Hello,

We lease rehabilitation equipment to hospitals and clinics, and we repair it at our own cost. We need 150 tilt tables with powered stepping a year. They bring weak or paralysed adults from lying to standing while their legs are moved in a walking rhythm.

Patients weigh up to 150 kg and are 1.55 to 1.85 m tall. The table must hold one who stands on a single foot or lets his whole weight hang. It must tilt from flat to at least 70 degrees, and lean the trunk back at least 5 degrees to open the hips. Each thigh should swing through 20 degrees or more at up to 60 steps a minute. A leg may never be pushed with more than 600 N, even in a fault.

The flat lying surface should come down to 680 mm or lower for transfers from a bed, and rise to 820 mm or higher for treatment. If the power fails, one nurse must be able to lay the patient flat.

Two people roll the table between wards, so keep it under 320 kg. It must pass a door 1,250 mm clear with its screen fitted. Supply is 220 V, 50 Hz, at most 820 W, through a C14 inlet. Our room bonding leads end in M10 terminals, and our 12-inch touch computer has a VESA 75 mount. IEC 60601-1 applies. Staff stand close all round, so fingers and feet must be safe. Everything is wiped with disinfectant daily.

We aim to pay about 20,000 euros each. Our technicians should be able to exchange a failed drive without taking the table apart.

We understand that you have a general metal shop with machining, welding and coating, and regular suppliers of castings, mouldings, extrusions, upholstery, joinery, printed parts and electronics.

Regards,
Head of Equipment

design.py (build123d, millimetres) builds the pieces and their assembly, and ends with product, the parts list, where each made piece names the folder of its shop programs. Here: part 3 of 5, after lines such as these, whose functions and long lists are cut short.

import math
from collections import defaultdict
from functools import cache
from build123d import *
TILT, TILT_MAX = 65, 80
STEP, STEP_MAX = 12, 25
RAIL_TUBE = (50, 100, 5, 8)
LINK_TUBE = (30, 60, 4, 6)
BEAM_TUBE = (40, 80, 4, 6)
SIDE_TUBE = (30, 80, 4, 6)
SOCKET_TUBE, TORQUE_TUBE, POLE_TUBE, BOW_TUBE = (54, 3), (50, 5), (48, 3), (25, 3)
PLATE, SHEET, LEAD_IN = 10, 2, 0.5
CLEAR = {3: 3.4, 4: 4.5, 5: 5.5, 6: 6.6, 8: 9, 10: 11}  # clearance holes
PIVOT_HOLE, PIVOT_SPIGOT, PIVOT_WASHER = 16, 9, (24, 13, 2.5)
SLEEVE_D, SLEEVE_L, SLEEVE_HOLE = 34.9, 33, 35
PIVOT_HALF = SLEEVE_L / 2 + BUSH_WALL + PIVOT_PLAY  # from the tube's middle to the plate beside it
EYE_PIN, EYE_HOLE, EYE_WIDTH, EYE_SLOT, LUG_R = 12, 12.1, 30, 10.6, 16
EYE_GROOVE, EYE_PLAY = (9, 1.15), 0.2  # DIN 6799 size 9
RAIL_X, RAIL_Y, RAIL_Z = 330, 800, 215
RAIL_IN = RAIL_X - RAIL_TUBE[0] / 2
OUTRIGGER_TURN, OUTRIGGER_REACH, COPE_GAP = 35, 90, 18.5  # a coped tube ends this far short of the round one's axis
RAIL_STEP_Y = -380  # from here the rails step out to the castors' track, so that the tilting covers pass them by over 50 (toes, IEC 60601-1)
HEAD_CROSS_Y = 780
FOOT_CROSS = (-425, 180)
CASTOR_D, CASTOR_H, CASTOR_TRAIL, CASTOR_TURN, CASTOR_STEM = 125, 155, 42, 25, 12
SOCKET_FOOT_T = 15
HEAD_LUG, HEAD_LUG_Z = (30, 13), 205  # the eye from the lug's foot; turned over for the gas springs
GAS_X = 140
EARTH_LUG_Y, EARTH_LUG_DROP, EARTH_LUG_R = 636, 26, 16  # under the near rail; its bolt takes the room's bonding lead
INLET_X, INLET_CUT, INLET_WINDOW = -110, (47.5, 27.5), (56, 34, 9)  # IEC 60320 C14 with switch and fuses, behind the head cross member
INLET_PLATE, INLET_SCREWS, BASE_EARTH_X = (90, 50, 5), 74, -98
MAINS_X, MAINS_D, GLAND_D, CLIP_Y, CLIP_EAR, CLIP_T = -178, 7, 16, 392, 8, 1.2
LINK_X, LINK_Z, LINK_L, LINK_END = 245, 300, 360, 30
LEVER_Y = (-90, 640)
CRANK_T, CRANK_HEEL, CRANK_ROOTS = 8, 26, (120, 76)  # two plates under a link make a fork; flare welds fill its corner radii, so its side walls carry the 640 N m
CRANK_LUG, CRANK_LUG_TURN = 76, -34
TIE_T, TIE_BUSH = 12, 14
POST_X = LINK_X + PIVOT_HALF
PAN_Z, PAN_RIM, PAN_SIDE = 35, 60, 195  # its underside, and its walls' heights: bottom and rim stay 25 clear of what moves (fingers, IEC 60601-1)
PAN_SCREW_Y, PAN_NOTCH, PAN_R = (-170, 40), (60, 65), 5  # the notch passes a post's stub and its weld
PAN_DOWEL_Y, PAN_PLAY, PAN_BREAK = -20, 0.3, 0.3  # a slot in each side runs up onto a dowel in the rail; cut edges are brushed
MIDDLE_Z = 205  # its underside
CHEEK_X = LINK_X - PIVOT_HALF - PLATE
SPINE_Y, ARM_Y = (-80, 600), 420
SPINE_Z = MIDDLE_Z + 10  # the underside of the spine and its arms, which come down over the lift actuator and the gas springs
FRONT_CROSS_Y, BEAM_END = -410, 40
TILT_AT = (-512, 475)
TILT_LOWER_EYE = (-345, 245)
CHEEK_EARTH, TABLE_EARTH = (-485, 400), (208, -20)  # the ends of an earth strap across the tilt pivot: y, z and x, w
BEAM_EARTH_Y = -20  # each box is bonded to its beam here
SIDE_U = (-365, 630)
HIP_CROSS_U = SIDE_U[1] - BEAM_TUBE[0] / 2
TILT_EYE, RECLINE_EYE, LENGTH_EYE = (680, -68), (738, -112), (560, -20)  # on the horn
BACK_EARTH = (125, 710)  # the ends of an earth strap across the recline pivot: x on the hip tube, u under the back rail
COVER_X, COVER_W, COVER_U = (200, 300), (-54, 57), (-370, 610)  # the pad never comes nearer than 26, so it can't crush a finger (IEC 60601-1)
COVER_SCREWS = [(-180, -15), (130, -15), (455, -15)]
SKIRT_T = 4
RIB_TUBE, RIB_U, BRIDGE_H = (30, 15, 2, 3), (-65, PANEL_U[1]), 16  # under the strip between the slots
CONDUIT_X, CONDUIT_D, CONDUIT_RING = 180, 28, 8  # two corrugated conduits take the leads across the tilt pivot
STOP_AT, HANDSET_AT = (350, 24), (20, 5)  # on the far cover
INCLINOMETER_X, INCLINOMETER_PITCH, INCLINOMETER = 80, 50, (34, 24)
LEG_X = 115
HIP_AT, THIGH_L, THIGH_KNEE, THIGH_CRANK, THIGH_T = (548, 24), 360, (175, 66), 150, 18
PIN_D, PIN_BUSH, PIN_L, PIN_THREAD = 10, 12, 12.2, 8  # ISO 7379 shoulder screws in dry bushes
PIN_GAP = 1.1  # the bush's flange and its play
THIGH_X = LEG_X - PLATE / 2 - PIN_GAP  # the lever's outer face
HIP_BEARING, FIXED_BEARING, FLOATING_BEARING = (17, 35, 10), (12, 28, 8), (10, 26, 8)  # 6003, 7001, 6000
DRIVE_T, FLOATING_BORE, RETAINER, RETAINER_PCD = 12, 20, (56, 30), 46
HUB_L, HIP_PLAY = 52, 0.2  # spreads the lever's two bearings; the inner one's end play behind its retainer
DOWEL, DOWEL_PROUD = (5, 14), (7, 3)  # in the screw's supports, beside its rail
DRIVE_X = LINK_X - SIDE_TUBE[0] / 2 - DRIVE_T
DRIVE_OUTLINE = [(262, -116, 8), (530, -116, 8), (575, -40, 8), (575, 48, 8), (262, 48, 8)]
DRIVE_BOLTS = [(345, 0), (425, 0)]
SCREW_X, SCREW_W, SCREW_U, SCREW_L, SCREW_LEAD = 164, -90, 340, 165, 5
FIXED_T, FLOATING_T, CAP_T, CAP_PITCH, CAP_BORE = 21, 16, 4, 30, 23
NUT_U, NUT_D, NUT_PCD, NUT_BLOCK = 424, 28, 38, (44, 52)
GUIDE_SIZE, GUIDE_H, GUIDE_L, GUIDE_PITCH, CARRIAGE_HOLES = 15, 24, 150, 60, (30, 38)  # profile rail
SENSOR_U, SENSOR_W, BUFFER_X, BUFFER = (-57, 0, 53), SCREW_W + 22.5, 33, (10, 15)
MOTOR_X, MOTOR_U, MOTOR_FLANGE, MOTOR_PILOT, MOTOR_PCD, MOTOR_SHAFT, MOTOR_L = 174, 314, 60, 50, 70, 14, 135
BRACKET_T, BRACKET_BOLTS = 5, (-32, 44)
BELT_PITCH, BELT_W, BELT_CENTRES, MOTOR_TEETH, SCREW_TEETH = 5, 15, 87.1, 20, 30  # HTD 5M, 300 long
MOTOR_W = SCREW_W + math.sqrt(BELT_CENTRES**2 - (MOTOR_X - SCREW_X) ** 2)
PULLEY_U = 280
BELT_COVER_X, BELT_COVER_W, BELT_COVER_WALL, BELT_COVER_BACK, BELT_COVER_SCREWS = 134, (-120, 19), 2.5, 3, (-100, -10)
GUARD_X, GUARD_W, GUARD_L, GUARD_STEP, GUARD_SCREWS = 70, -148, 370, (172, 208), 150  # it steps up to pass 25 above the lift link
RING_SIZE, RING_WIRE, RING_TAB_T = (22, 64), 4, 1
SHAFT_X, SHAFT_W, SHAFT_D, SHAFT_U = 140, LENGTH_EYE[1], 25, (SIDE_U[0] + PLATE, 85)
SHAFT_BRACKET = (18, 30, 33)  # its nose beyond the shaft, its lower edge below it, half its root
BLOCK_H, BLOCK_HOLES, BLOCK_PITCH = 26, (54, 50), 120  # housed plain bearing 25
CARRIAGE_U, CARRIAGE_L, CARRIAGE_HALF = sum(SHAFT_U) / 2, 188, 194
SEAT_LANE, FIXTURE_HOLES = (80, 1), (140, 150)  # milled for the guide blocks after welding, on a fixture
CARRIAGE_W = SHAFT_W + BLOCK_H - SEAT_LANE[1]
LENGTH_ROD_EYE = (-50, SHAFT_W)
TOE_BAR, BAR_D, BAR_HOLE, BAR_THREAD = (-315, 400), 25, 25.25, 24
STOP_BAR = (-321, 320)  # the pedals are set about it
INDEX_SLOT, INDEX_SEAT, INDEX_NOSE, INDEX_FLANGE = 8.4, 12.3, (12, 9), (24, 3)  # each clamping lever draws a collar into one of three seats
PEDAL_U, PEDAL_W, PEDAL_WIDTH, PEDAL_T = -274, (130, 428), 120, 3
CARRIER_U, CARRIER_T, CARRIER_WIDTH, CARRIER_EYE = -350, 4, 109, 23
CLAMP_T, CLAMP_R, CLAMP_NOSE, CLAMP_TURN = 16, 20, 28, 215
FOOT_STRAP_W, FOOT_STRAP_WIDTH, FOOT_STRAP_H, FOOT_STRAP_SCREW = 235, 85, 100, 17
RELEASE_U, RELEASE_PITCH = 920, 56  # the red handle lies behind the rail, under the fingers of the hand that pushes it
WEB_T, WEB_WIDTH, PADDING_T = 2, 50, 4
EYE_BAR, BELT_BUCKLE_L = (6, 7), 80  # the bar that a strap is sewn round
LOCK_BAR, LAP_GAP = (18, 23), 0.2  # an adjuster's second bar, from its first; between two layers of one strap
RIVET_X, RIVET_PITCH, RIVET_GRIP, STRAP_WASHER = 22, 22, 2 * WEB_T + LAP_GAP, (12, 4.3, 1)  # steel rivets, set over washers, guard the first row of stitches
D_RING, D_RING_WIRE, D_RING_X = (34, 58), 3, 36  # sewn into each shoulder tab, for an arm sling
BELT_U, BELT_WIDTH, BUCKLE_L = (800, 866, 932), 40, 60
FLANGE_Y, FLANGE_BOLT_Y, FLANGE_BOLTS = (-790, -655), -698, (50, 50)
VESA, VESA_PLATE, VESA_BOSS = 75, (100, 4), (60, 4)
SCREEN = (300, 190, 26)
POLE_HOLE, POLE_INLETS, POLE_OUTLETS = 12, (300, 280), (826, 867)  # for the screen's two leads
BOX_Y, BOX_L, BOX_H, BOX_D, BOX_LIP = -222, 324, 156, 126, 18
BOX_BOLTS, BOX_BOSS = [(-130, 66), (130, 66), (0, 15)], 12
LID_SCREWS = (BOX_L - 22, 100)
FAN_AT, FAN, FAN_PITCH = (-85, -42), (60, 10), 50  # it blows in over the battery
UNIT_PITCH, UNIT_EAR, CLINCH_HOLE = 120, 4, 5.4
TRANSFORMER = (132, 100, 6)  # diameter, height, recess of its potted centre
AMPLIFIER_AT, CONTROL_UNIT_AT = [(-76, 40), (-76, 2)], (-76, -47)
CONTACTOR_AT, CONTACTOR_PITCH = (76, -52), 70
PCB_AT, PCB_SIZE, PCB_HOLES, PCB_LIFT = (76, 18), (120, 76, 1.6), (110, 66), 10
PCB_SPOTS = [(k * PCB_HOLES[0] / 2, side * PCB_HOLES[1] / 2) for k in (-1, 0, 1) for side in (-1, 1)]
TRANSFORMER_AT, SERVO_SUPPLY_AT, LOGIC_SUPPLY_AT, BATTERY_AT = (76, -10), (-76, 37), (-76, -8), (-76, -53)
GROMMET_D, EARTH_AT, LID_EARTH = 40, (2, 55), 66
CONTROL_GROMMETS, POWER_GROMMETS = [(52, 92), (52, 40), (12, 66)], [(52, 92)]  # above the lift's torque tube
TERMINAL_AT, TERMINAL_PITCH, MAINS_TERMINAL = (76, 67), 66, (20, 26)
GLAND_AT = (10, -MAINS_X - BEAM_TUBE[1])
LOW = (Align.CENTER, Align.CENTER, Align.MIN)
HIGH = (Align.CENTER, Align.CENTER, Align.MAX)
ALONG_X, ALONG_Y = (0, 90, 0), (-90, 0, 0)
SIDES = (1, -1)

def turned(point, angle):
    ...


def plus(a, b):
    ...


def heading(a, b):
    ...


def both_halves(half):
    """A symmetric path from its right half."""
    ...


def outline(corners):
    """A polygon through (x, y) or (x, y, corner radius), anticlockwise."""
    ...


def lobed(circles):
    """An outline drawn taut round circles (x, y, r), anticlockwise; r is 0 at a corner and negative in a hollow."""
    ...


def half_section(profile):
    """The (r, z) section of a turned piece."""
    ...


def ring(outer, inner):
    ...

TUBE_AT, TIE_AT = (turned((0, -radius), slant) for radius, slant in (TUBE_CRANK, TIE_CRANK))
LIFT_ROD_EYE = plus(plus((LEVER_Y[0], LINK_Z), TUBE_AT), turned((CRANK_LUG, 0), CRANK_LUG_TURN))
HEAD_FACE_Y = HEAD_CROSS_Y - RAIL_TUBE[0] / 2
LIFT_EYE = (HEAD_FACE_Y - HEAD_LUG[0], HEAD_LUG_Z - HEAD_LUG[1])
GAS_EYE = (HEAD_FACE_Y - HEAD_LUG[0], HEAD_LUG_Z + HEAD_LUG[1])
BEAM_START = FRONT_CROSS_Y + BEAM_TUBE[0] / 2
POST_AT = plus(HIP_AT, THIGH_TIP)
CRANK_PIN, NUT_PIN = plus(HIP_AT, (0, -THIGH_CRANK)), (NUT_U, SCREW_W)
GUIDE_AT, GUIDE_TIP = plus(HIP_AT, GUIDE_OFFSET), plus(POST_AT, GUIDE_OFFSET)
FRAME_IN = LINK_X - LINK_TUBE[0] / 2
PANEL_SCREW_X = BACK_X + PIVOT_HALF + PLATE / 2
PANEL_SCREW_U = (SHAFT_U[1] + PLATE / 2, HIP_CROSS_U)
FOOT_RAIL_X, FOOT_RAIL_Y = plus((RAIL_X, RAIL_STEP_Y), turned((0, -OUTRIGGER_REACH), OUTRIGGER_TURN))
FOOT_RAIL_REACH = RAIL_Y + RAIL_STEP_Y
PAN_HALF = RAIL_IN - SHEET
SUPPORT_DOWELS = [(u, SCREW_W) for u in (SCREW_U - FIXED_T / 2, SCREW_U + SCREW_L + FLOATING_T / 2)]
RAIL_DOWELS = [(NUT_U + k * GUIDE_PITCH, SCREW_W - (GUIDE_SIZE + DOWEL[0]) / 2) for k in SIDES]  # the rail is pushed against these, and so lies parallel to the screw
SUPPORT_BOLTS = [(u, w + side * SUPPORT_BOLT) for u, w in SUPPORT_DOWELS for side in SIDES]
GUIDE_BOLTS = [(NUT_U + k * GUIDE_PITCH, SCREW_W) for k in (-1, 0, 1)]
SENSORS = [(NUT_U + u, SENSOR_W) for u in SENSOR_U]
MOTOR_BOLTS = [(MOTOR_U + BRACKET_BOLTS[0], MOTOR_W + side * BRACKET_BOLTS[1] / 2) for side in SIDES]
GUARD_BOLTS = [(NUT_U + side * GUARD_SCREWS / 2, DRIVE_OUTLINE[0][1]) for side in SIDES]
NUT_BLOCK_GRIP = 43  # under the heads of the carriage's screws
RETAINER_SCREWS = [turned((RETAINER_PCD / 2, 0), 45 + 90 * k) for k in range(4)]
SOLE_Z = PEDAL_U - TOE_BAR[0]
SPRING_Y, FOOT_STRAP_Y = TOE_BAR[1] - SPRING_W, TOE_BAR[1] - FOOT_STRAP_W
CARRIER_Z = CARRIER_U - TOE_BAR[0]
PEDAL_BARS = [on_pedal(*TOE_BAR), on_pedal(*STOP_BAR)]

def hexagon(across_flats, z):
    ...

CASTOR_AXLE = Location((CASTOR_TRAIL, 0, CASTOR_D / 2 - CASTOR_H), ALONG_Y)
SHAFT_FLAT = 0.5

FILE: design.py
@cache
def make_ball_nut():
    with BuildPart() as nut:
        Cylinder(48 / 2, 10, align=LOW)
        Box(48, 40, 20, mode=Mode.INTERSECT)
        with GridLocations(NUT_PCD, 0, 2, 1):
            Hole(CLEAR[5] / 2)
        Cylinder(NUT_D / 2 - 0.01, 40, align=HIGH)
        Hole(16.1 / 2)
    return nut.part


@cache
def make_bearing_nut():
    with BuildPart() as nut:
        Cylinder(17 / 2, 6, align=LOW)
        extrude(hexagon(19, 6), 7)
        Hole(FIXED_BEARING[0] / 2)
    return nut.part


def rail_section(grow):
    half = [(7.5 + grow, 0), (7.5 + grow, 7 + grow), (5.5 + grow, 9), (7.5 + grow, 11 - grow), (7.5 + grow, 15 + grow)]
    return Plane.YZ * outline(both_halves(half))


@cache
def make_profile_rail():
    with BuildPart() as rail:
        extrude(rail_section(0), GUIDE_L / 2, both=True)
        with Locations((0, 0, 15)), GridLocations(GUIDE_PITCH, 0, 3, 1):
            CounterBoreHole(CLEAR[4] / 2, 7.5 / 2, 5)
    return rail.part


@cache
def make_rail_carriage():
    with BuildPart() as carriage:
        with Locations((0, 0, GUIDE_H)):
            Box(40, 47, 8, align=HIGH)
        with Locations((0, 0, 4.5)):
            Box(61, 33, GUIDE_H - 5.5, align=LOW)
        extrude(rail_section(0.05), 40, both=True, mode=Mode.SUBTRACT)
        with Locations((0, 0, GUIDE_H)), GridLocations(*CARRIAGE_HOLES, 2, 2):
            Hole(5 / 2, 8)
    return carriage.part


@cache
def make_servo_motor():
    """z = 0 is the flange; the brake and the encoder's cap are at the far end, the two sockets on +y."""
    with BuildPart() as motor:
        with BuildSketch():
            RectangleRounded(MOTOR_FLANGE, MOTOR_FLANGE, 4)
        extrude(amount=-MOTOR_L)
        with BuildSketch(Plane.XY.offset(-8)):
            with PolarLocations(MOTOR_PCD / 2 + 3, 4, 45):
                Circle(9)
        extrude(amount=-MOTOR_L, mode=Mode.SUBTRACT)
        for seam in (28, 62):
            extrude(Plane.XY.offset(seam - MOTOR_L) * ring(90, 56), 1.5, mode=Mode.SUBTRACT)
        Cylinder(MOTOR_PILOT / 2, 3, align=LOW)
        with PolarLocations(MOTOR_PCD / 2, 4, 45):
            Hole(CLEAR[5] / 2)
        with Locations((-10, MOTOR_FLANGE / 2 + 7, -80), (10, MOTOR_FLANGE / 2 + 7, -112)):
            Box(16, 14, 20)
        revolve(half_section([(0, -90.2), (16, -90.2), (16, -14.8), (MOTOR_SHAFT / 2 + 0.05, -14.8), (MOTOR_SHAFT / 2 + 0.05, 3), (0, 3)]), Axis.Z, mode=Mode.SUBTRACT)
    return motor.part


@cache
def make_servo_rotor():
    with BuildPart() as rotor:
        revolve(half_section([(0, -90), (15.5, -90), (15.5, -15), (MOTOR_SHAFT / 2, -15), (MOTOR_SHAFT / 2, 30), (0, 30)]), Axis.Z)
        with Locations((MOTOR_SHAFT / 2, 0, 30)):  # flat for the pulley's set screw
            Box(2 * SHAFT_FLAT, MOTOR_SHAFT, 25, align=HIGH, mode=Mode.SUBTRACT)
    return rotor.part


PULLEY_L, PULLEY_HUB = 28, 8


def tip_radius(teeth):
    return teeth * BELT_PITCH / (2 * math.pi) - 0.57


@cache
def make_pulley(teeth, bore):
    r = tip_radius(teeth)
    with BuildPart() as pulley:
        with BuildSketch(Plane.XY.offset(PULLEY_HUB)):
            Circle(r)
            with PolarLocations(r - 0.6, teeth):
                Circle(1.55, mode=Mode.SUBTRACT)
        extrude(amount=PULLEY_L - PULLEY_HUB)
        with Locations((0, 0, PULLEY_HUB), (0, 0, PULLEY_L - 1.5)):
            Cylinder(r + 2.2, 1.5, align=LOW)
        Cylinder(13, PULLEY_HUB, align=LOW)
        Hole(bore / 2)
        with Locations(Location((0, 0, PULLEY_HUB / 2), ALONG_X)):
            Cylinder(4 / 2, 14, align=LOW, mode=Mode.SUBTRACT)
    return pulley.part


@cache
def make_set_screw():
    with BuildPart() as screw:
        Cylinder(4 / 2, 6, align=HIGH)
        extrude(hexagon(2, 0), -2, mode=Mode.SUBTRACT)
    return screw.part


@cache
def make_toothed_belt():
    """Its back, without the teeth."""
    run = lambda grow: lobed([(0, 0, tip_radius(SCREW_TEETH) + grow), (BELT_CENTRES, 0, tip_radius(MOTOR_TEETH) + grow)])
    with BuildPart() as belt:
        extrude(run(1.8), BELT_W / 2, both=True)
        extrude(run(0), BELT_W / 2, both=True, mode=Mode.SUBTRACT)
    return belt.part


@cache
def make_proximity_sensor():
    with BuildPart() as sensor:
        Cylinder(8 / 2, 27, align=HIGH)  # its nut sets the gap of 1
        extrude(hexagon(13, 0), 4)
        Cylinder(7 / 2, 10, align=LOW)
    return sensor.part


# ---- Foot carriage

@cache
def make_guide_shaft():
    length = SHAFT_U[1] - SHAFT_U[0]
    with BuildPart() as shaft:
        Cylinder(SHAFT_D / 2, length, align=LOW)
        chamfer(shaft.edges().filter_by(GeomType.CIRCLE), 1)
        with Locations((0, 0, 0), (0, 0, length)):
            Hole(10 / 2, 25)
    return shaft.part


@cache
def make_guide_block():
    """z = 0 seats on the carriage plate."""
    with BuildPart() as block:
        extrude(Plane.XZ * outline(both_halves([(38, 0), (38, 42), (20, 42), (16, 51.5)])), 67 / 2, both=True)
        with Locations(Location((0, 0, BLOCK_H), ALONG_Y)):
            Hole(SHAFT_D / 2 + 0.02)
        with GridLocations(*BLOCK_HOLES, 2, 2):
            Hole(8 / 2, 18)
    return block.part


@cache
def make_clamping_lever(stud):
    """z = 0 is its seat; the handle points to +x."""
    with BuildPart() as lever:
        extrude(Plane.XZ * lobed([(2, 18, 6), (74, 38, 5)]), 7, both=True)
        fillet(lever.faces().filter_by(Axis.Y).edges(), 3)
        revolve(half_section([(0, -stud), (4, -stud), (4, 0), (6.5, 0), (6.5, 6), (10, 6), (9, 29, 3), (0, 29)]), Axis.Z)
    return lever.part


@cache
def make_star_knob():
    """z = 0 is its seat."""
    with BuildPart() as knob:
        with BuildSketch(Plane.XY.offset(13)):
            Circle(20)
            with PolarLocations(22, 7):
                Circle(5.5, mode=Mode.SUBTRACT)
        extrude(amount=12)
        Cylinder(9, 13, align=LOW)
        Cylinder(8 / 2, 20, align=HIGH)
    return knob.part


# ---- Harness fittings

def buckle_frame(length, strap, height):
    """A body with a bar for the webbing at each end."""
    with BuildPart() as frame:
        with BuildSketch():
            RectangleRounded(length, strap + 10, 4)
        extrude(amount=height)
        fillet(frame.edges().group_by(Axis.Z)[-1], 3)
        with GridLocations(length, 0, 2, 1):
            Box(2 * (EYE_BAR[0] + WEB_T + 1), strap + 1, 2 * height, mode=Mode.SUBTRACT)
        with BuildSketch(Plane.XZ), Locations((0, EYE_BAR[1] / 2)), GridLocations(length - EYE_BAR[0], 0, 2, 1):
            RectangleRounded(*EYE_BAR, WEB_T)
        extrude(amount=strap / 2 + 0.5, both=True)
    return frame.part


def adjuster(length, strap):
    """A ladder lock on a buckle's +x end: the pull on the strap pinches its tail under this bar."""
    near, far = (length / 2 - EYE_BAR[0] + x for x in LOCK_BAR)
    start = length / 2 - 4
    with BuildPart() as frame:
        extrude(outline([(start, -strap / 2 - 4), (far, -strap / 2 - 4, 3), (far, strap / 2 + 4, 3), (start, strap / 2 + 4)]), EYE_BAR[1])
        Box(2 * near, strap + 1, 2 * EYE_BAR[1], mode=Mode.SUBTRACT)
        Box(2 * far, strap + 1, 2 * WEB_T, mode=Mode.SUBTRACT)
    return frame.part

@cache
def make_chest_buckle():
    with BuildPart() as buckle:
        add(buckle_frame(BUCKLE_L, BELT_WIDTH, 12))
        with PolarLocations(0, 2):
            add(adjuster(BUCKLE_L, BELT_WIDTH))
        with Locations((-6, 0)), GridLocations(0, BELT_WIDTH + 24, 1, 2):  # finger notches
            Hole(12)
        with Locations((12, 0, 12)):
            Box(1, BELT_WIDTH + 10, 4, mode=Mode.SUBTRACT)
    return buckle.part


@cache
def make_belt_buckle():
    with BuildPart() as buckle:
        add(buckle_frame(BELT_BUCKLE_L, WEB_WIDTH, 18))
        with Locations((0, 0, 18)):
            Box(28, 28, 10, mode=Mode.SUBTRACT)
    return buckle.part


@cache
def make_buckle_tongue():
    with BuildPart() as tongue:
        add(adjuster(BELT_BUCKLE_L, WEB_WIDTH))
        add(make_belt_buckle(), mode=Mode.SUBTRACT)
    return tongue.part


@cache
def make_buckle_button():
    with BuildPart() as button:
        with Locations((0, 0, 13)):
            Box(28, 28, 6, align=LOW)
        fillet(button.edges().filter_by(Axis.Z), 3)
    return button.part


@cache
def make_strap_rivet(grip):
    """As set: its hollow tip is rolled over a washer."""
    back = -grip - STRAP_WASHER[2]
    with BuildPart() as rivet:
        revolve(half_section([(0, back + 0.8), (1.4, back), (1.4, back - 1), (3.2, back - 1, 0.6), (3.2, back), (2, back), (2, 0), (5, 0), (5, 2, 1.5), (0, 2)]), Axis.Z)
    return rivet.part


@cache
def make_d_ring():
    """The origin is the middle of its straight bar; the bow points to +x."""
    (depth, width), r = D_RING, D_RING_WIRE / 2
    half = width / 2 - r
    with BuildPart() as loop:
        path = outline([(0, -half, 3), (depth, -half, half - 1), (depth, half, half - 1), (0, half, 3)]).wire()
        with BuildSketch(Plane.XZ):
            Circle(r)
        sweep(path=path)
    return loop.part


@cache
def make_strap_ring():
    with BuildPart() as loop:
        with BuildSketch():
            RectangleRounded(*RING_SIZE, RING_WIRE + 2)
            RectangleRounded(*(size - 2 * RING_WIRE for size in RING_SIZE), 2, mode=Mode.SUBTRACT)
        extrude(amount=RING_WIRE)
        fillet(loop.faces().filter_by(Axis.Z).edges(), 1.5)
    return loop.part


# ---- Electrics

@cache
def make_touch_computer():
    """z = 0 is the VESA face; the glass is on top."""
    width, height, depth = SCREEN
    with BuildPart() as case:
        with BuildSketch():
            RectangleRounded(width - 70, height - 30, 14)
        extrude(amount=12)
        chamfer(case.edges().group_by(Axis.Z)[0], 8)
        with BuildSketch(Plane.XY.offset(12)):
            RectangleRounded(width, height, 8)
        extrude(amount=depth)
        with Locations((0, 0, 12 + depth)):
            Box(width - 30, height - 34, 4, mode=Mode.SUBTRACT)
        with GridLocations(VESA, VESA, 2, 2):
            Hole(4 / 2, 9)
        with Locations((0, 62)), GridLocations(12, 0, 16, 1):  # vents
            Box(4, 16, 3, mode=Mode.SUBTRACT)
        with BuildSketch(), GridLocations(190, 0, 2, 1):  # finger recesses
            SlotOverall(80, 14, rotation=90)
        extrude(amount=4, mode=Mode.SUBTRACT)
        with Locations((0, height / 2, 12 + depth / 2)):  # the recess of the power key
            Box(36, 6, 14, mode=Mode.SUBTRACT)
    return case.part


@cache
def make_touch_glass():
    with BuildPart() as glass:
        with Locations((0, 0, SCREEN[2] + 10)):
            Box(SCREEN[0] - 30, SCREEN[1] - 34, 1.5, align=LOW)
    return glass.part


@cache
def make_eared_unit(pitch, width, height):
    """A cased unit with two mounting ears and a terminal strip on top."""
    with BuildPart() as case:
        Box(pitch + 10, width, UNIT_EAR, align=LOW)
        Box(pitch - 12, width, height - 8, align=LOW)
        fillet(case.edges().group_by(Axis.Z)[-1], 2)
        Box(pitch - 24, width - 12, height, align=LOW)
        with GridLocations(pitch, 0, 2, 1):
            Hole(CLEAR[4] / 2)
    return case.part


@cache
def make_transformer():
    with BuildPart() as toroid:
        Cylinder(TRANSFORMER[0] / 2, TRANSFORMER[1], align=LOW)
        fillet(toroid.edges().filter_by(GeomType.CIRCLE), 14)
        with Locations((0, 0, TRANSFORMER[1])):
            Hole(20, TRANSFORMER[2])
        Hole(8.4 / 2)
    return toroid.part


@cache
def make_fan():
    """Frame, struts and hub, without the blades."""
    size, depth = FAN
    with BuildPart() as fan:
        with BuildSketch():
            RectangleRounded(size, size, 4)
        extrude(amount=depth)
        Hole(size / 2 - 1.5)
        Cylinder(14, depth, align=LOW)
        with PolarLocations(0, 2, 0, 180):
            Box(size, 3, 2, align=LOW)
        with GridLocations(FAN_PITCH, FAN_PITCH, 2, 2):
            Hole(4 / 2)
    return fan.part


@cache
def make_mains_inlet():
    with BuildPart() as inlet:
        Box(51.5, 31, 3, align=LOW)
        Box(INLET_CUT[0] - 0.2, INLET_CUT[1] - 0.2, 24, align=HIGH)
        extrude(Plane.YZ * outline(both_halves([(13, -9), (INLET_CUT[1] / 2 + 0.6, -SHEET)])), 4, both=True)  # snaps
        with Locations((-12, 0, 3)):
            Box(17, 24, 32, mode=Mode.SUBTRACT)
        with Locations((14, 0, 3)):
            Box(13, 19, 6)  # rocker
    return inlet.part


@cache
def make_cable_gland():
    with BuildPart() as body:
        revolve(half_section([(0, -8), (GLAND_D / 2, -8), (GLAND_D / 2, 0), (7.6, 0), (7.6, 5.5), (10.6, 5.5), (10.6, 25, 5), (0, 25)]), Axis.Z)
        extrude(hexagon(19, 0), 3.5)
        Hole(MAINS_D / 2 + 0.5)
    return body.part


@cache
def make_gland_nut():
    with BuildPart() as nut:
        extrude(hexagon(22, 0), 5)
        Hole(GLAND_D / 2)
    return nut.part


@cache
def make_cable_clip(d):
    """The lead runs along y."""
    r, reach = d / 2 + CLIP_T, d / 2 + CLIP_EAR
    with BuildPart() as clip:
        Box(reach + 5, 10, 2 * CLIP_T, align=(Align.MIN, Align.CENTER, Align.MIN))
        with Locations(Location((0, 0, r), ALONG_Y)):
            Cylinder(r, 10)
            Hole(d / 2)
        with Locations((reach, 0)):
            Hole(4.4 / 2)
    return clip.part


@cache
def make_grommet():
    r = GROMMET_D / 2
    with BuildPart() as grommet:
        revolve(half_section([(r - 4, -SHEET - 2), (r + 3, -SHEET - 2), (r + 3, -SHEET), (r, -SHEET), (r, 0), (r + 3, 0), (r + 3, 2), (r - 4, 2)]), Axis.Z)
    return grommet.part


@cache
def make_cable_sleeve():
    with BuildPart() as sleeve:
        revolve(half_section([(3.5, -4), (POLE_HOLE / 2, -4), (POLE_HOLE / 2, 0), (8, 0), (8, 1.5), (3.5, 1.5)]), Axis.Z)
    return sleeve.part


@cache
def make_stop_button():
    with BuildPart() as button:
        revolve(half_section([(0, -24), (8, -24), (8, 0), (11, 0), (11, 6), (6, 6), (6, 11), (15, 11), (15, 22, 7), (0, 22)]), Axis.Z)
    return button.part


@cache
def make_handset():
    with BuildPart() as handset:
        with BuildSketch():
            RectangleRounded(150, 56, 18)
        extrude(amount=20)
        fillet(handset.edges().group_by(Axis.Z)[-1], 5)
        with Locations((16, 0, 20)), GridLocations(20, 22, 5, 2):
            Cylinder(7, 2)
        with Locations((-52, 0, 20)):  # its own stop button
            Cylinder(12, 12, align=LOW)
    return handset.part


@cache
def make_release_mount():
    """Its saddle lies on the grab rail."""
    with BuildPart() as mount:
        with BuildSketch():
            RectangleRounded(RELEASE_PITCH + 14, 28, 6)
        extrude(amount=UNIT_EAR, both=True)
        with Locations(Location((0, 0, -BOW_TUBE[0] / 2), ALONG_X)):
            Hole(BOW_TUBE[0] / 2)
        Box(RELEASE_PITCH - 16, 22, 26, align=LOW)
        fillet(mount.edges().group_by(Axis.Z)[-1], 3)
        with GridLocations(RELEASE_PITCH, 0, 2, 1):
            Hole(CLEAR[4] / 2)
    return mount.part


@cache
def make_release_handle():
    with BuildPart() as handle:
        extrude(Plane.XZ * lobed([(10, 16, 6), (95, 36, 5)]), 9, both=True)
        add(make_release_mount(), mode=Mode.SUBTRACT)
        with Locations((RELEASE_PITCH / 2, 0)):  # the screw under it goes in here
            Hole(9 / 2)
    return handle.part


# ======== Where each copy goes, in the order of assembly

X, Y, Z = Vector(1, 0, 0), Vector(0, 1, 0), Vector(0, 0, 1)
U, W = Vector(0, *turned((1, 0), TILT)), Vector(0, *turned((0, 1), TILT))
WORLD, TABLE = Location(), Pos(0, *TILT_AT) * Rot(TILT, 0, 0)
ACROSS, OVER = Rot(0, 0, -90), Rot(180, 0, 0)
HAND = {1: "left", -1: "right"}
PLACES, BODIES, JOINS = defaultdict(list), defaultdict(list), []


def at(origin, z_dir, x_dir):
    return Location(Plane(origin, x_dir=x_dir, z_dir=z_dir))


def upright(middle_x, spot=(0, 0), turn=0, thickness=PLATE):
    """A flat piece standing lengthwise."""
    return at((middle_x - thickness / 2, *spot), X, (0, *turned((1, 0), turn)))


def facing(way, x, spot):
    """A round piece whose z points across."""
    return at((x, *spot), way * X, Y)


def grid(pitch_x, pitch_y):
    return [(i * pitch_x / 2, k * pitch_y / 2) for i in SIDES for k in SIDES]


def on_table(x, u, w):
    return [x, *plus(TILT_AT, turned((u, w), TILT))]


class Bench:
    """A run of assembly steps. It notes each copy's place, body and joins."""

    def __init__(self, body, name=None):
        self.body, self.name, self.steps = body, name or body, []

    def copy(self, piece, place, body=None):
        PLACES[piece].append(place)
        BODIES[body or self.body].append(f"{piece}-{len(PLACES[piece])}")
        return BODIES[body or self.body][-1]

    def step(self, copies, way, travel):
        how = {"in_place": way} if isinstance(way, str) else {"path": way} if isinstance(way, list) else {"from": way, "travel": travel}
        self.steps.append({"put": copies, **(how if self.steps else {})})

    def put(self, piece, place, way=None, travel=100, body=None, **joins):
        """It comes from way, or else along its own z."""
        name = self.copy(piece, place, body)
        self.step([name], way or place.z_axis.direction, travel)
        for kind, others in joins.items():
            JOINS.extend([name, other, kind] for other in ([others] if isinstance(others, str) else others))
        return name

    def unit(self, parts, way, travel=100):
        """The parts (piece, place, body) of one bought unit."""
        names = [self.copy(*part) for part in parts]
        self.step(names, way, travel)
        return names

    def take(self, group, way, travel=200):
        self.steps.append({"group": group.name, "steps": group.steps})
        self.step([f"@{group.name}"], way, travel)

    def screws(self, piece, frame, spots, body=None, travel=40, way=None):
        self.step([self.copy(piece, frame * Pos(*spot), body) for spot in spots], way or frame.z_axis.direction, travel)

    def earth(self, place):
        """An earth terminal under a screw of its own, on a face that is masked from the coat."""
        self.put("Earth tag", place, travel=60)
        self.put("Screw M4x10", place * Pos(0, 0, UNIT_EAR), travel=60)

    def clip(self, piece, d, place):
        self.put(piece, place)
        self.put("Button screw M4x10", place * Pos(d / 2 + CLIP_EAR, 0, 2 * CLIP_T))

    def sleeve(self, frame, x, spot, tube):
        return self.put("Pivot sleeve", frame * facing(1, x - SLEEVE_L / 2, spot), math.copysign(1, x) * X, 40, weld=tube), frame, x, spot

    def crush(self, d, place, tube):
        self.put(f"Crush sleeve M{d}", TABLE * place, travel=35, weld=tube)

    def bushes(self, sleeves):
        for sleeve, frame, x, spot in sleeves:
            for way in SIDES:
                self.put("Pivot bush", frame * facing(way, x + way * SLEEVE_L / 2, spot), travel=15, press=sleeve)

    def plugs(self, piece, tube, place, *ends):
        for y, way in ends:
            self.put(piece, place * at((0, y, 0), way * Y, X), travel=20, press=tube)

    def pivot(self, frame, x, spot, head, body):
        """A pin through the tube at x, its head toward head, and a nut behind the plate."""
        self.put("Pivot pin", frame * facing(head, x - head * PIVOT_HALF, spot), travel=70, body=body)
        behind = frame * facing(-head, x - head * (PIVOT_HALF + PLATE), spot)
        self.put("Washer M12", behind, travel=22, body=body)
        self.put("Lock nut M12", behind * Pos(0, 0, PIVOT_WASHER[2]), travel=20, body=body)

    def eye_pin(self, place, body, head=1):
        self.put("Eye pin", place * facing(head, head * EYE_WIDTH / 2, (0, 0)), travel=38, body=body)
        clip = place * at((-head * (EYE_WIDTH / 2 + EYE_PLAY + 0.02), 0, 0), -head * X, Z)
        self.put("Retaining clip", clip, -clip.x_axis.direction, 16, body)

    def strut(self, piece, body, frame, x, eye, rod_eye, way, head=1, pins=2, more=()):
        """An actuator or gas spring, pinned at its eyes."""
        ends = [(f"{piece}{tail}", frame * Pos(x, *spot) * Rot(heading(eye, rod_eye), 0, 0), f"{body}{tail}") for spot, tail in ((eye, ""), (rod_eye, " rod"))]
        self.unit(ends + [(part, *ends[0][1:]) for part in more], way, 200)
        for _, place, carrier in ends[:pins]:
            self.eye_pin(place, carrier, head)


CONSOLE_SEAT = facing(-1, -FOOT_RAIL_X - RAIL_TUBE[0] / 2, (FLANGE_BOLT_Y, RAIL_Z))
INLET_SEAT = at((INLET_X, HEAD_FACE_Y + RAIL_TUBE[0], RAIL_Z), Y, X)


def fit_base():
    base, middle = Bench("base"), Pos(0, 0, RAIL_Z)
    flips = {(1, 1): Rot(0, 0, 0), (-1, 1): Rot(0, 180, 0), (1, -1): Rot(180, 0, 0), (-1, -1): Rot(0, 0, 180)}
    head = base.put("Head cross member", Pos(0, HEAD_CROSS_Y, RAIL_Z) * ACROSS)
    rails = {s: base.put("Base rail", middle * flips[s, 1] * Pos(RAIL_X, 0, 0), s * X, weld=head) for s in SIDES}
    sockets, steps = [], []
    for (s, end), flip in flips.items():
        place = middle * flip * Pos(RAIL_X, RAIL_Y if end > 0 else -RAIL_STEP_Y, 0) * Rot(0, 0, -OUTRIGGER_TURN)
        arm, reach = base.put("Outrigger" if end > 0 else "Rail step", place, end * Y, weld=rails[s]), OUTRIGGER_REACH
        if end < 0:
            steps.append(arm)
            place = place * Pos(0, reach) * Rot(0, 0, OUTRIGGER_TURN) * Rot(0, 180, 0)
            arm, reach = base.put("Foot rail", place, -Y, weld=arm), FOOT_RAIL_REACH
        centre = (place * Pos(0, reach)).position
        seat = Pos(centre.X, centre.Y, CASTOR_H)
        socket = base.put("Castor socket", seat * Pos(0, 0, SOCKET_FOOT_T), place.y_axis.direction, weld=arm)
        base.put("Socket foot", seat, -Z, weld=socket)
        sockets.append((socket, seat * Rot(0, 0, CASTOR_TURN)))
    foot = base.put("Foot cross member", Pos(0, *FOOT_CROSS) * ACROSS * Rot(0, 90, 0), -Y, weld=steps)
    for s in SIDES:
        for y in LEVER_Y:
            stub = base.put("Post stub", Pos(s * (POST_X + PLATE), y, RAIL_Z) * Rot(0, 0, -90 * s), -s * X, weld=rails[s])
            base.put("Link post", upright(s * (POST_X + PLATE / 2), (y, LINK_Z)), -s * X, weld=stub)
    for x, way in ((0, 1), (GAS_X, -1), (-GAS_X, -1)):
        base.put("Head lug", at((x - way * PLATE / 2, HEAD_FACE_Y, HEAD_LUG_Z), way * X, -Y), -Y, weld=head)
    base.put("Console pad", CONSOLE_SEAT, weld="Foot rail-2")
    bolt = facing(1, RAIL_X - PLATE / 2, (EARTH_LUG_Y, RAIL_Z - RAIL_TUBE[1] / 2 - EARTH_LUG_DROP))
    base.put("Earth lug", bolt * Pos(0, 0, -PLATE), -Z, weld=rails[1])
    base.put("Washer M10", bolt)
    base.put("Screw M10x16", bolt * Pos(0, 0, 2))
    base.earth(at((BASE_EARTH_X, HEAD_FACE_Y + RAIL_TUBE[2], RAIL_Z), Y, X))
    base.put("Cable gland", at((MAINS_X, HEAD_FACE_Y, RAIL_Z), -Y, X))
    plate = base.put("Inlet plate", INLET_SEAT)
    base.screws("Button screw M4x10", INLET_SEAT * Pos(0, 0, SHEET), [(k * INLET_SCREWS / 2, 0) for k in SIDES])
    base.put("Mains inlet", INLET_SEAT * Pos(0, 0, SHEET), snap=plate)
    for k, (socket, seat) in enumerate(sockets, 1):
        base.put("Socket cap", seat * Pos(0, 0, RAIL_Z + RAIL_TUBE[1] / 2 - CASTOR_H), press=socket)
        axle = seat * CASTOR_AXLE
        base.unit([("Castor stem", seat, "base"), ("Castor body", seat, f"castor {k}"), ("Castor pedal", seat, f"castor {k}"), ("Castor wheel", axle, f"wheel {k}"),
                   *[("Castor tyre", axle * Pos(0, 0, s * 22), f"wheel {k}") for s in SIDES]], -Z)
    for s in SIDES:  # the middle frame rests on these
        base.put("Rest buffer", Pos(s * GAS_X, FOOT_CROSS[0] + 8, FOOT_CROSS[1] + LINK_TUBE[0] / 2), glue=foot)
    return base


def fit_link(lever, s, y, crank=None):
    """A link on the two plates of its fork; on the front lever the inner one is the lift crank."""
    place = Pos(s * LINK_X, y - LINK_L, LINK_Z)
    link = lever.put("Lift link", place, weld=crank or [])
    for way in (s,) if crank else SIDES:
        lever.put("Tie crank", upright(s * LINK_X + way * (LINK_TUBE[0] - CRANK_T) / 2, (y, LINK_Z), thickness=CRANK_T), -Z, weld=link)
    return link, place, [lever.sleeve(WORLD, s * LINK_X, (y - reach, LINK_Z), link) for reach in (0, LINK_L)]


def finish_lever(lever, *links):
    for link, place, sleeves in links:
        lever.bushes(sleeves)
        lever.plugs("Link plug", link, place, (-LINK_END, -1), (LINK_L + LINK_END, 1))
    return lever


def fit_front_lever():
    lever, pivot, links = Bench("front lever"), (LEVER_Y[0], LINK_Z), []
    centre = plus(pivot, TUBE_AT)
    tube = lever.put("Torque tube", facing(1, 0, centre))
    for x in (0, GAS_X, -GAS_X):
        lever.put("Crank lug", upright(x, centre, CRANK_LUG_TURN), Vector(0, *turned((1, 0), CRANK_LUG_TURN)), weld=tube)
    for s in SIDES:
        crank = lever.put("Lift crank", upright(s * (FRAME_IN + CRANK_T / 2), pivot, thickness=CRANK_T), s * X, weld=tube)
        links.append(fit_link(lever, s, LEVER_Y[0], crank))
    return finish_lever(lever, *links)


def fit_lift(main):
    main.take(fit_front_lever(), Z, 300)
    pins = [plus((y, LINK_Z), TIE_AT) for y in LEVER_Y]
    for s in SIDES:
        rear, tie = Bench(f"{HAND[s]} rear lever"), Bench(f"{HAND[s]} tie bar")
        main.take(finish_lever(rear, fit_link(rear, s, LEVER_Y[1])), Z, 300)
        for y in LEVER_Y:
            main.pivot(WORLD, s * LINK_X, (y, LINK_Z), -s, "base")
        bar = tie.put("Tie bar", upright(s * LINK_X, pins[0], thickness=TIE_T))
        for pin in pins:
            tie.put("Tie bush", upright(s * LINK_X, pin, thickness=TIE_T), travel=20, press=bar)
        main.take(tie, -Z)
        for pin, body in zip(pins, ("front lever", rear.body)):
            main.eye_pin(Pos(s * LINK_X, *pin), body, s)
    main.strut("Lift actuator", "lift actuator", WORLD, 0, LIFT_EYE, LIFT_ROD_EYE, Z, more=["Lift gearhead"])
    for s in SIDES:  # pinned empty, charged through their valves once the table is on, and let down there before a pin is drawn
        main.strut("Gas spring", f"{HAND[s]} gas spring", WORLD, s * GAS_X, GAS_EYE, LIFT_ROD_EYE, Z, -s)
    for k, s in enumerate(SIDES, 1):
        main.put("Dowel", facing(-s, s * (RAIL_IN + DOWEL[1] / 2), (PAN_DOWEL_Y, RAIL_Z)), travel=20, press=f"Base rail-{k}")
    main.put("Lift guard", Pos(0, 0, PAN_Z), -Z, PAN_SIDE)
    for s in SIDES:
        main.screws("Guard screw, thread lock", facing(-s, s * PAN_HALF, (0, RAIL_Z)), [(y, 0) for y in PAN_SCREW_Y], way=[-s * 18 * X, 200 * Z])


BOXES = {s: at((s * BEAM_TUBE[1], BOX_Y, MIDDLE_Z), s * X, s * Y) for s in SIDES}


def fit_box(frame, s):
    box, place = Bench("middle frame", f"{HAND[s]} box"), BOXES[s]
    tray = box.put("Control chassis" if s > 0 else "Power chassis", place)
    for way in SIDES:
        box.put("Box wall", place * at((0, way * BOX_H / 2, BOX_D / 2), way * Y, X), weld=tray)
    wall = lambda y, z: place * at((s * BOX_L / 2, y, z), s * X, Y)
    through_opening = lambda seat: [8 * seat.z_axis.direction, math.copysign(BOX_LIP, BOX_Y - seat.position.Y) * Y, s * BOX_D * X]
    for spot in grid(*LID_SCREWS):
        seat = place * Pos(*spot, BOX_D - SHEET) * OVER
        box.put("Clinch nut", seat, through_opening(seat), press=tray)
    for spot in CONTROL_GROMMETS if s > 0 else POWER_GROMMETS:
        box.put("Grommet", wall(*spot), snap=tray)
    if s < 0:
        box.put("Cable gland", wall(*GLAND_AT))
        seat = wall(*GLAND_AT) * Pos(0, 0, -SHEET) * OVER
        box.put("Gland nut", seat, through_opening(seat))
    if s > 0:
        board = place * Pos(*PCB_AT)
        for spot in PCB_SPOTS:
            box.put("Standoff", board * Pos(*spot), -X, press=tray)
        box.put("Motion board", board * Pos(0, 0, PCB_LIFT), travel=130)
        box.screws("Screw M3x8", board * Pos(0, 0, PCB_LIFT + PCB_SIZE[2]), PCB_SPOTS)
        units = [*(("Servo amplifier", spot, UNIT_PITCH) for spot in AMPLIFIER_AT), ("Actuator controller", CONTROL_UNIT_AT, UNIT_PITCH), ("Contactor", CONTACTOR_AT, CONTACTOR_PITCH)]
    else:
        box.put("Isolation transformer", place * Pos(*TRANSFORMER_AT, SHEET), travel=130)
        box.put("Screw M8x110", place * Pos(*TRANSFORMER_AT) * OVER, travel=120)
        recess = place * Pos(*TRANSFORMER_AT, SHEET + TRANSFORMER[1] - TRANSFORMER[2])
        box.put("Large washer", recess)
        box.put("Lock nut M8", recess * Pos(0, 0, 2))
        units = [("Mains terminal", TERMINAL_AT, TERMINAL_PITCH), ("Servo supply", SERVO_SUPPLY_AT, UNIT_PITCH), ("Logic supply", LOGIC_SUPPLY_AT, UNIT_PITCH), ("Backup battery", BATTERY_AT, UNIT_PITCH)]
    for piece, spot, pitch in [("Earth tag", EARTH_AT, 0), *units]:
        studs = sorted({plus(spot, (k * pitch / 2, 0)) for k in SIDES})
        for stud in studs:
            box.put("Clinch stud", place * Pos(*stud), -s * X, 20, press=tray)
        box.put(piece, place * Pos(*spot, SHEET), travel=130)
        box.screws("Lock nut M4", place * Pos(0, 0, SHEET + UNIT_EAR), studs)
    frame.take(box, -Z)
    frame.screws("Screw M6x14", place * Pos(0, 0, SHEET), BOX_BOLTS)


def fit_lid(main, s):
    """It goes on last, when all the leads are on their terminals."""
    top, place = Bench("middle frame", f"{HAND[s]} lid"), BOXES[s] * Pos(0, 0, BOX_D)
    stud = place * Pos(0, LID_EARTH, SHEET) * OVER
    top.put("Clinch stud", stud, s * X, 20, press=top.put("Box lid", place))
    top.put("Earth tag", stud * Pos(0, 0, SHEET))
    top.put("Lock nut M4", stud * Pos(0, 0, SHEET + UNIT_EAR))
    top.put("Fan", place * Pos(*FAN_AT) * OVER)
    top.screws("Button screw M4x10", place * Pos(*FAN_AT, SHEET), grid(FAN_PITCH, FAN_PITCH))
    main.take(top, [s * (FAN[1] + 1) * X, 200 * Z])
    main.screws("Button screw M4x6", place * Pos(0, 0, SHEET), grid(*LID_SCREWS), top.body, way=[s * 8 * X, 200 * Z])


def fit_middle_frame(main):
    frame, wide, high = Bench("middle frame"), *BEAM_TUBE[:2]
    cross = frame.put("Middle cross tube", Pos(0, FRONT_CROSS_Y, MIDDLE_Z + high / 2) * ACROSS)
    frame.put("Tilt lug", upright(0, TILT_LOWER_EYE), Y, weld=cross)
    beams = [frame.put("Middle beam", Pos(s * (high + wide) / 2, BEAM_START, MIDDLE_Z + high / 2), Y, weld=cross) for s in SIDES]
    for s, beam in zip(SIDES, beams):
        for spot in BOX_BOLTS:
            frame.put("Box boss", BOXES[s] * Pos(*spot), travel=45, weld=beam)
    spine_place = Pos(0, SPINE_Y[0], SPINE_Z + wide / 2) * Rot(0, 90, 0)
    spine = frame.put("Spine", spine_place, -Z, weld=beams)
    pins = [(y - LINK_L, LINK_Z) for y in LEVER_Y]
    for s in SIDES:
        arm = frame.put("Spine arm", Pos(s * high / 2, ARM_Y, SPINE_Z + wide / 2) * Rot(0, 0, -90 * s) * Rot(0, 90, 0), s * X, weld=spine)
        for piece, pin, tube in zip(("Front cheek", "Rear cheek"), pins, (cross, arm)):
            frame.put(piece, upright(s * (CHEEK_X + PLATE / 2), pin), s * X, weld=tube)
    frame.plugs("Beam plug", spine, spine_place, (0, -1), (SPINE_Y[1] - SPINE_Y[0], 1))
    for beam, place in zip(beams, PLACES["Middle beam"]):
        frame.plugs("Beam plug", beam, place, (BEAM_END - BEAM_START, 1))
    for s in SIDES:
        frame.earth(facing(-s, s * CHEEK_X, CHEEK_EARTH))
        frame.earth(Pos(s * (high + wide) / 2, BEAM_EARTH_Y, MIDDLE_Z + high))
        frame.clip("Conduit clip", CONDUIT_D, at((s * CONDUIT_X, FRONT_CROSS_Y, MIDDLE_Z + high), Z, -s * X))
    frame.clip("Cable clip", MAINS_D, at((MAINS_X, CLIP_Y, SPINE_Z), -Z, -X))
    frame.strut("Tilt actuator", "tilt actuator", WORLD, 0, TILT_LOWER_EYE, on_table(0, *TILT_EYE)[1:], Z, pins=1)
    for s in SIDES:
        fit_box(frame, s)
    main.take(frame, Z, 300)
    for s in SIDES:
        for pin in pins:
            main.pivot(WORLD, s * LINK_X, pin, s, "middle frame")


def fit_tilt_frame():
    table, named = Bench("table"), {}
    hip = table.put("Hip tube", TABLE * Pos(0, HIP_CROSS_U, 0) * ACROSS)
    table.put("Horn", TABLE * upright(0, (HIP_CROSS_U, 0)), -W, weld=hip)
    sleeves, brackets = [], []
    for s in SIDES:
        table.put("Hinge lug", TABLE * upright(s * PANEL_SCREW_X, (HIP_CROSS_U, 0)), U, weld=hip)
        named[s] = table.put("Side tube", TABLE * Pos(s * LINK_X, 0, 0), s * X, weld=hip)
        sleeves.append(table.sleeve(TABLE, s * LINK_X, (0, 0), named[s]))
        for d, spot in (*((8, spot) for spot in DRIVE_BOLTS), (12, GUIDE_AT), (12, HIP_AT)):
            table.crush(d, facing(s, s * LINK_X, spot), named[s])
        brackets.append(table.put("Shaft bracket", TABLE * at((s * SHAFT_X, PANEL_SCREW_U[0] + s * PLATE / 2, 0), -s * Y, s * X), W, weld=named[s]))
        for spot in COVER_SCREWS:
            table.put("Cover boss", TABLE * facing(s, s * (FRAME_IN + SIDE_TUBE[0]), spot), weld=named[s])
    table.put("Panel bridge", TABLE * at((0, SHAFT_U[1], COVER_W[1] - SHEET - RIB_TUBE[1] - BRIDGE_H / 2), Y, X), W, weld=brackets)
    table.put("Foot bar", TABLE * at((0, SHAFT_U[0], 0), -Y, X), -U, weld=named.values())
    table.bushes(sleeves)
    for s in SIDES:
        table.plugs("Side plug", named[s], TABLE * Pos(s * LINK_X, 0, 0), (SIDE_U[1], 1))
        table.earth(TABLE * at((s * TABLE_EARTH[0], SHAFT_U[1], TABLE_EARTH[1]), -Y, X))
        table.earth(TABLE * at((s * BACK_EARTH[0], SIDE_U[1], 0), Y, X))
        table.clip("Conduit clip", CONDUIT_D, TABLE * at((s * CONDUIT_X, PANEL_SCREW_U[0], SHAFT_W - SHAFT_BRACKET[1]), -Z, -s * X))
    seat = TABLE * at((INCLINOMETER_X, SIDE_U[1], 0), Y, X)
    table.put("Inclinometer", seat)
    table.screws("Screw M4x10", seat * Pos(0, 0, UNIT_EAR), [(k * INCLINOMETER_PITCH / 2, 0) for k in SIDES])
    return table


def fit_spindle(s):
    """The ball screw with its nut block, both supports and its pulley."""
    hand = HAND[s]
    spindle, screw, nut = Bench("table", f"{hand} spindle"), f"{hand} screw", f"{hand} nut"
    on_screw = lambda u, way: TABLE * at((s * SCREW_X, u, SCREW_W), way * Y, s * X)
    fixed, floating, face = on_screw(SCREW_U, 1), on_screw(SCREW_U + SCREW_L, -1), on_screw(NUT_U - NUT_BLOCK[0] / 2, -1)
    shaft, _ = spindle.unit([("Ball screw", fixed, screw), ("Ball nut", face, nut)], U)
    spindle.put("Nut block", face, U, 150, nut)
    spindle.screws("Screw M5x20", face * Pos(0, 0, 10), [(k * NUT_PCD / 2, 0) for k in SIDES], nut)
    end = Bench("table", f"{hand} fixed end")
    support = end.put("Fixed support", fixed)
    for k in (2, 1):
        seat = fixed * Pos(0, 0, -k * FIXED_BEARING[2])
        end.unit([("Angular bearing outer", seat, "table"), ("Angular bearing inner", seat, screw)], U)
    end.put("Bearing cap", fixed)
    end.screws("Screw M4x12", fixed * Pos(0, 0, CAP_T), grid(CAP_PITCH, CAP_PITCH))
    end.put("End buffer", fixed * Pos(BUFFER_X, 0), glue=support)
    back = fixed * Pos(0, 0, -FIXED_T - SHEET) * OVER
    end.put("Belt shield", TABLE * at((s * SCREW_X, SCREW_U - FIXED_T - SHEET * (s < 0), SCREW_W), -s * Y, s * X), -U)
    end.screws("Button screw M4x10", back, grid(CAP_PITCH, CAP_PITCH))
    spindle.take(end, -U)
    spindle.put("Bearing nut", fixed * Pos(0, 0, -2 * FIXED_BEARING[2]) * OVER, body=screw)
    _, inner = spindle.unit([("Floating bearing outer", floating * OVER, "table"), ("Floating bearing inner", floating * OVER, screw)], U)
    JOINS.append([inner, shaft, "press"])
    support = spindle.put("Floating support", floating, U)
    spindle.put("End buffer", floating * Pos(BUFFER_X, 0), travel=20, glue=support)
    pulley = on_screw(PULLEY_U + PULLEY_L, -1) * Rot(0, 0, 180)
    spindle.put("Screw pulley", pulley, body=screw)
    spindle.put("Set screw", pulley * facing(1, 10 / 2 - SHAFT_FLAT + 6, (0, PULLEY_HUB / 2)), body=screw)
    return spindle

def fit_drive(s):
    hand, inward = HAND[s], -s * X
    drive, rotor = Bench("table", f"{hand} drive"), f"{hand} rotor"
    plate = drive.put("Drive plate", TABLE * upright(s * (DRIVE_X + DRIVE_T / 2), thickness=DRIVE_T))
    for spots, proud in zip((SUPPORT_DOWELS, RAIL_DOWELS), DOWEL_PROUD):
        for spot in spots:
            drive.put("Dowel", TABLE * facing(-s, s * (DRIVE_X + DOWEL[1] - proud), spot), travel=20, press=plate)
    rail = TABLE * facing(-s, s * DRIVE_X, NUT_PIN)
    drive.put("Profile rail", rail)
    drive.screws("Screw M4x20", rail * Pos(0, 0, 10), [(u - NUT_U, 0) for u, _ in GUIDE_BOLTS])
    drive.put("Rail carriage", rail, U, 120, f"{hand} nut")
    drive.take(fit_spindle(s), inward)
    for spot in SUPPORT_BOLTS:
        drive.put("Screw M6x25", TABLE * facing(s, s * FRAME_IN, spot))
    drive.screws("Screw M5x50", rail * Pos(0, 0, GUIDE_H + NUT_BLOCK_GRIP), grid(*CARRIAGE_HOLES), f"{hand} nut", 90)
    for spot in SENSORS:
        drive.put("Proximity sensor", TABLE * facing(s, s * FRAME_IN, spot))
    flange = (s * MOTOR_X, MOTOR_U, MOTOR_W)
    drive.put("Motor bracket", TABLE * at(flange, -Y, s * X), inward)
    for spot in MOTOR_BOLTS:
        drive.put("Screw M6x14", TABLE * facing(-s, s * (DRIVE_X - BRACKET_T), spot))
    motor = TABLE * at(flange, -Y, X)
    drive.unit([("Servo motor", motor, "table"), ("Servo rotor", TABLE * at(flange, -Y, inward), rotor)], U)
    drive.screws("Screw M5x14", motor * Pos(0, 0, -8) * OVER, [turned((MOTOR_PCD / 2, 0), 45 + 90 * k) for k in range(4)], travel=140)
    pulley = TABLE * at((s * MOTOR_X, PULLEY_U + PULLEY_L, MOTOR_W), -Y, -s * X)
    drive.put("Motor pulley", pulley, body=rotor)
    drive.put("Set screw", pulley * facing(1, MOTOR_SHAFT / 2 - SHAFT_FLAT + 6, (0, PULLEY_HUB / 2)), body=rotor)
    drive.put("Toothed belt", TABLE * at((s * SCREW_X, PULLEY_U + (PULLEY_L - PULLEY_HUB) / 2, SCREW_W), Y, (s * (MOTOR_X - SCREW_X), 0, MOTOR_W - SCREW_W)), "wound")
    end = TABLE * at((0, DRIVE_OUTLINE[0][0], 0), Y, X)
    drive.put(f"{hand.title()} belt cover", end, -U)
    drive.screws("Screw M4x10", end * Pos(0, 0, -BELT_COVER_BACK) * OVER, [(s * (DRIVE_X + DRIVE_T / 2), w) for w in BELT_COVER_SCREWS])
    return drive


def fit_leg(table, s):
    hand, inward, link_out = HAND[s], -s * X, LEG_X + PLATE / 2
    outer = lambda x, spot: TABLE * facing(s, s * x, spot)
    inner = lambda x, spot: TABLE * facing(-s, s * x, spot)
    frame_out = FRAME_IN + SIDE_TUBE[0]
    table.take(fit_drive(s), -W)
    for spot in DRIVE_BOLTS:
        table.put("Screw M8x45", outer(frame_out, spot))
    for piece, spot in (("Lever axle", HIP_AT), ("Rod stud", GUIDE_AT)):
        table.put(piece, inner(DRIVE_X, spot), travel=20)
        table.put("Screw M12x55", outer(frame_out, spot))

    rod = Bench(f"{hand} guide rod")
    name = rod.put("Guide rod", TABLE * upright(s * (LEG_X + PLATE + PIN_GAP), GUIDE_TIP, -STEP))
    for face in (outer(link_out + PIN_GAP + PLATE, GUIDE_AT), inner(link_out + PIN_GAP, GUIDE_TIP)):
        rod.put("Link bush", face, press=name)
    table.take(rod, W)
    table.put("Shoulder screw", inner(link_out + PIN_L, GUIDE_AT), travel=30)

    lever, lever_x = Bench(f"{hand} thigh"), THIGH_X - THIGH_T
    name = lever.put("Thigh lever", TABLE * upright(s * (THIGH_X - THIGH_T / 2), HIP_AT, thickness=THIGH_T))
    for face in (outer(THIGH_X, POST_AT), inner(lever_x, POST_AT)):
        lever.put("Post bush", face, press=name)
    bearing = lambda x, way: lever.unit([("Hip bearing outer", inner(x, HIP_AT), lever.body), ("Hip bearing inner", inner(x, HIP_AT), "table")], way)
    lever.put("Lever hub", outer(THIGH_X, HIP_AT))
    lever.screws("Screw M4x60", outer(THIGH_X + HUB_L, HIP_AT), RETAINER_SCREWS, travel=60)
    bearing(THIGH_X + HUB_L, s * X)
    lever.put("Bearing spacer", inner(THIGH_X + HUB_L - HIP_BEARING[2], HIP_AT), body="table")
    bearing(lever_x + HIP_BEARING[2], inward)
    lever.put("Bearing retainer", inner(lever_x, HIP_AT))
    lever.screws("Button screw M4x10", inner(lever_x - SHEET, HIP_AT), RETAINER_SCREWS)
    table.take(lever, [(HUB_L + THIGH_T + 2) * inward, 300 * W])
    table.put("Washer M10", inner(lever_x, HIP_AT), travel=20)
    table.put("Screw M10x16", inner(lever_x - 2, HIP_AT), travel=20)

    link = Bench(f"{hand} push link")
    name = link.put("Push link", TABLE * upright(s * LEG_X, NUT_PIN, heading(NUT_PIN, CRANK_PIN)))
    for face in (outer(link_out, NUT_PIN), inner(LEG_X - PLATE / 2, CRANK_PIN)):
        link.put("Link bush", face, press=name)
    table.take(link, -W)
    table.put("Shoulder screw", inner(THIGH_X + PIN_L, NUT_PIN), travel=30, body=f"{hand} nut")
    table.put("Shoulder screw", outer(THIGH_X, CRANK_PIN), travel=30, body=lever.body)

    post = f"{hand} post"
    table.put("Cuff post", TABLE * upright(s * LEG_X, POST_AT), W, 200, post)
    table.put("Post screw", inner(LEG_X - PLATE / 2, POST_AT), travel=40, body=post)
    table.put("Shoulder screw", outer(link_out, GUIDE_TIP), travel=30, body=post)


def fit_guards(table):
    for s in SIDES:
        table.put("Drive guard", TABLE * at((s * GUARD_X, NUT_U, GUARD_W), Z, s * X), -W)
        for u, w in GUARD_BOLTS:
            table.put("Button screw M4x10", TABLE * Pos(s * (DRIVE_X + DRIVE_T / 2), u, w - SHEET) * OVER)


PEDALS = {s: TABLE * at((s * LEG_X, *TOE_BAR), Y, X) for s in SIDES}


def fit_pedal(s):
    place, pedal, carrier = PEDALS[s], Bench(f"{HAND[s]} pedal"), Bench(f"{HAND[s]} carrier")
    plate = pedal.put("Footplate", place)
    pedal.put("Heel cup", TABLE * Pos(s * LEG_X, PEDAL_U, PEDAL_W[0] + 2), U, weld=plate)
    pedal.put("Tread", place * Pos(0, 0, SOLE_Z), glue=plate)
    pedal.put("Spring seat", place * Pos(0, SPRING_Y, SOLE_Z - PEDAL_T) * OVER)
    for piece in ("Foot strap", "Foot flap"):
        pedal.put(piece, place * Pos(0, FOOT_STRAP_Y, SOLE_Z) * Rot(0, 0, 90 + 90 * s))
    for way in SIDES:
        seat = place * facing(way, way * (PEDAL_WIDTH / 2 + WEB_T), (FOOT_STRAP_Y, SOLE_Z - FOOT_STRAP_SCREW))
        for piece, face in (("Strap washer", seat), ("Button screw M4x12", seat * Pos(0, 0, 1)), ("Lock nut M4", seat * Pos(0, 0, -WEB_T - PEDAL_T) * OVER)):
            pedal.screws(piece, face, [(k * WEB_WIDTH / 2, 0) for k in SIDES])
    channel = carrier.put("Pedal carrier", place)
    carrier.put("Clamp block", place * upright(0, thickness=CLAMP_T), U, weld=channel)
    floor = place * Pos(0, SPRING_Y, CARRIER_Z + CARRIER_T)
    carrier.put("Spring seat", floor)
    carrier.put("Pedal spring", floor * Pos(0, 0, 2))
    carrier.take(pedal, U)
    for spot in PEDAL_BARS:  # the bushes go in with the heel up, where the spring presses with 40 N, and close the pedal as one unit
        for way in SIDES:
            wall = place * facing(way, way * CARRIER_WIDTH / 2, spot)
            bush = carrier.put("Pedal bush", wall, travel=20, press=channel)
            carrier.put("Circlip", wall * Pos(0, 0, -CARRIER_T - 0.05) * OVER, travel=15, snap=bush)
    return carrier


def fit_carriage(table):
    carriage, centre = Bench("carriage"), TABLE * Pos(0, CARRIAGE_U, CARRIAGE_W)
    plate = carriage.put("Carriage plate", centre)
    carriage.put("Middle arm", TABLE * upright(0), -U, weld=plate)
    for s in SIDES:
        carriage.put("Carriage arm", TABLE * upright(s * (CARRIAGE_HALF - PLATE / 2)), -U, weld=plate)
    carriage.put("Carriage lug", TABLE * upright(0, LENGTH_ROD_EYE), -W, weld=plate)
    for spot in grid(2 * SHAFT_X, BLOCK_PITCH):
        carriage.put("Guide block", centre * Pos(*spot, SEAT_LANE[1]) * OVER)
        carriage.screws("Screw M8x25", centre * Pos(*spot, PLATE), grid(*BLOCK_HOLES))
    pedals = Bench("toe bar", "pedals")
    pedals.put("Toe bar", TABLE * facing(1, 0, TOE_BAR))
    for s in SIDES:
        carriage.put("Guide shaft", TABLE * at((s * SHAFT_X, SHAFT_U[0], SHAFT_W), Y, X), travel=350, body="table")
        pedals.take(fit_pedal(s), s * X)
    carriage.take(pedals, U)
    carriage.put("Stop bar", TABLE * facing(1, 0, STOP_BAR), travel=400)
    for s in SIDES:
        end = TABLE * facing(s, s * CARRIAGE_HALF, STOP_BAR)
        carriage.put("Large washer", end)
        carriage.put("Screw M8x16", end * Pos(0, 0, 2))
        lock, seat = Bench(f"{HAND[s]} lock"), TABLE * at((s * CARRIAGE_HALF, *TOE_BAR), s * X, (0, *turned((1, 0), 35)))
        lock.put("Clamping lever", seat * Pos(0, 0, INDEX_FLANGE[1]))
        lock.put("Index collar", seat, -s * X, 40)
        carriage.take(lock, s * X, 40)
    table.take(carriage, W)
    for s in SIDES:
        for u, way in zip(SHAFT_U, (-1, 1)):
            table.put("Screw M10x30", TABLE * at((s * SHAFT_X, u + way * PLATE, SHAFT_W), way * Y, X))
        seat = (0, *turned((BAR_D / 2 + 25, 0), CLAMP_TURN))
        table.put("Spacing lever", PEDALS[s] * at(seat, seat, s * X), body=f"{HAND[s]} carrier")


def fit_covers(table):
    panel, underside = Bench("table", "panel"), TABLE * Pos(0, 0, COVER_W[1] - SHEET)
    sheet = panel.put("Leg panel", underside)
    panel.put("Panel rib", underside * Pos(0, 0, -RIB_TUBE[1] / 2), -W, weld=sheet)  # it lies on the bridge and the hip tube
    table.take(panel, W)
    table.screws("Button screw M5x10", TABLE * Pos(0, 0, COVER_W[1]), [(s * PANEL_SCREW_X, u) for s in SIDES for u in PANEL_SCREW_U])
    for s in SIDES:
        side, inner = Bench("table", f"{HAND[s]} side"), s * COVER_X[0]
        cover = side.put(f"{HAND[s].title()} cover", TABLE * at((inner, 0, COVER_W[1]), -Z, s * X))
        side.put("Cover end", TABLE * at((inner, COVER_U[0] - SHEET * (s > 0), COVER_W[1]), s * Y, s * X), -U, weld=cover)
        side.put("Skirt", TABLE * upright(s * (COVER_X[1] - SHEET - SKIRT_T / 2), thickness=SKIRT_T), -W, weld=cover)
        side.put("Side trim", TABLE * upright(s * (COVER_X[1] + SHEET / 2), thickness=SHEET), s * X, weld=cover)
        if s < 0:
            side.put("Stop button", TABLE * facing(s, s * COVER_X[1], STOP_AT))
            side.put("Stop button nut", TABLE * facing(-s, s * (COVER_X[1] - SHEET), STOP_AT), travel=30)
        table.take(side, W)
        for spot in COVER_SCREWS:
            table.put("Button screw M6x16", TABLE * facing(s, s * (COVER_X[1] + SHEET), spot))
    table.put("Handset", TABLE * facing(-1, -COVER_X[1] - SHEET, HANDSET_AT), magnet="Side trim-2")
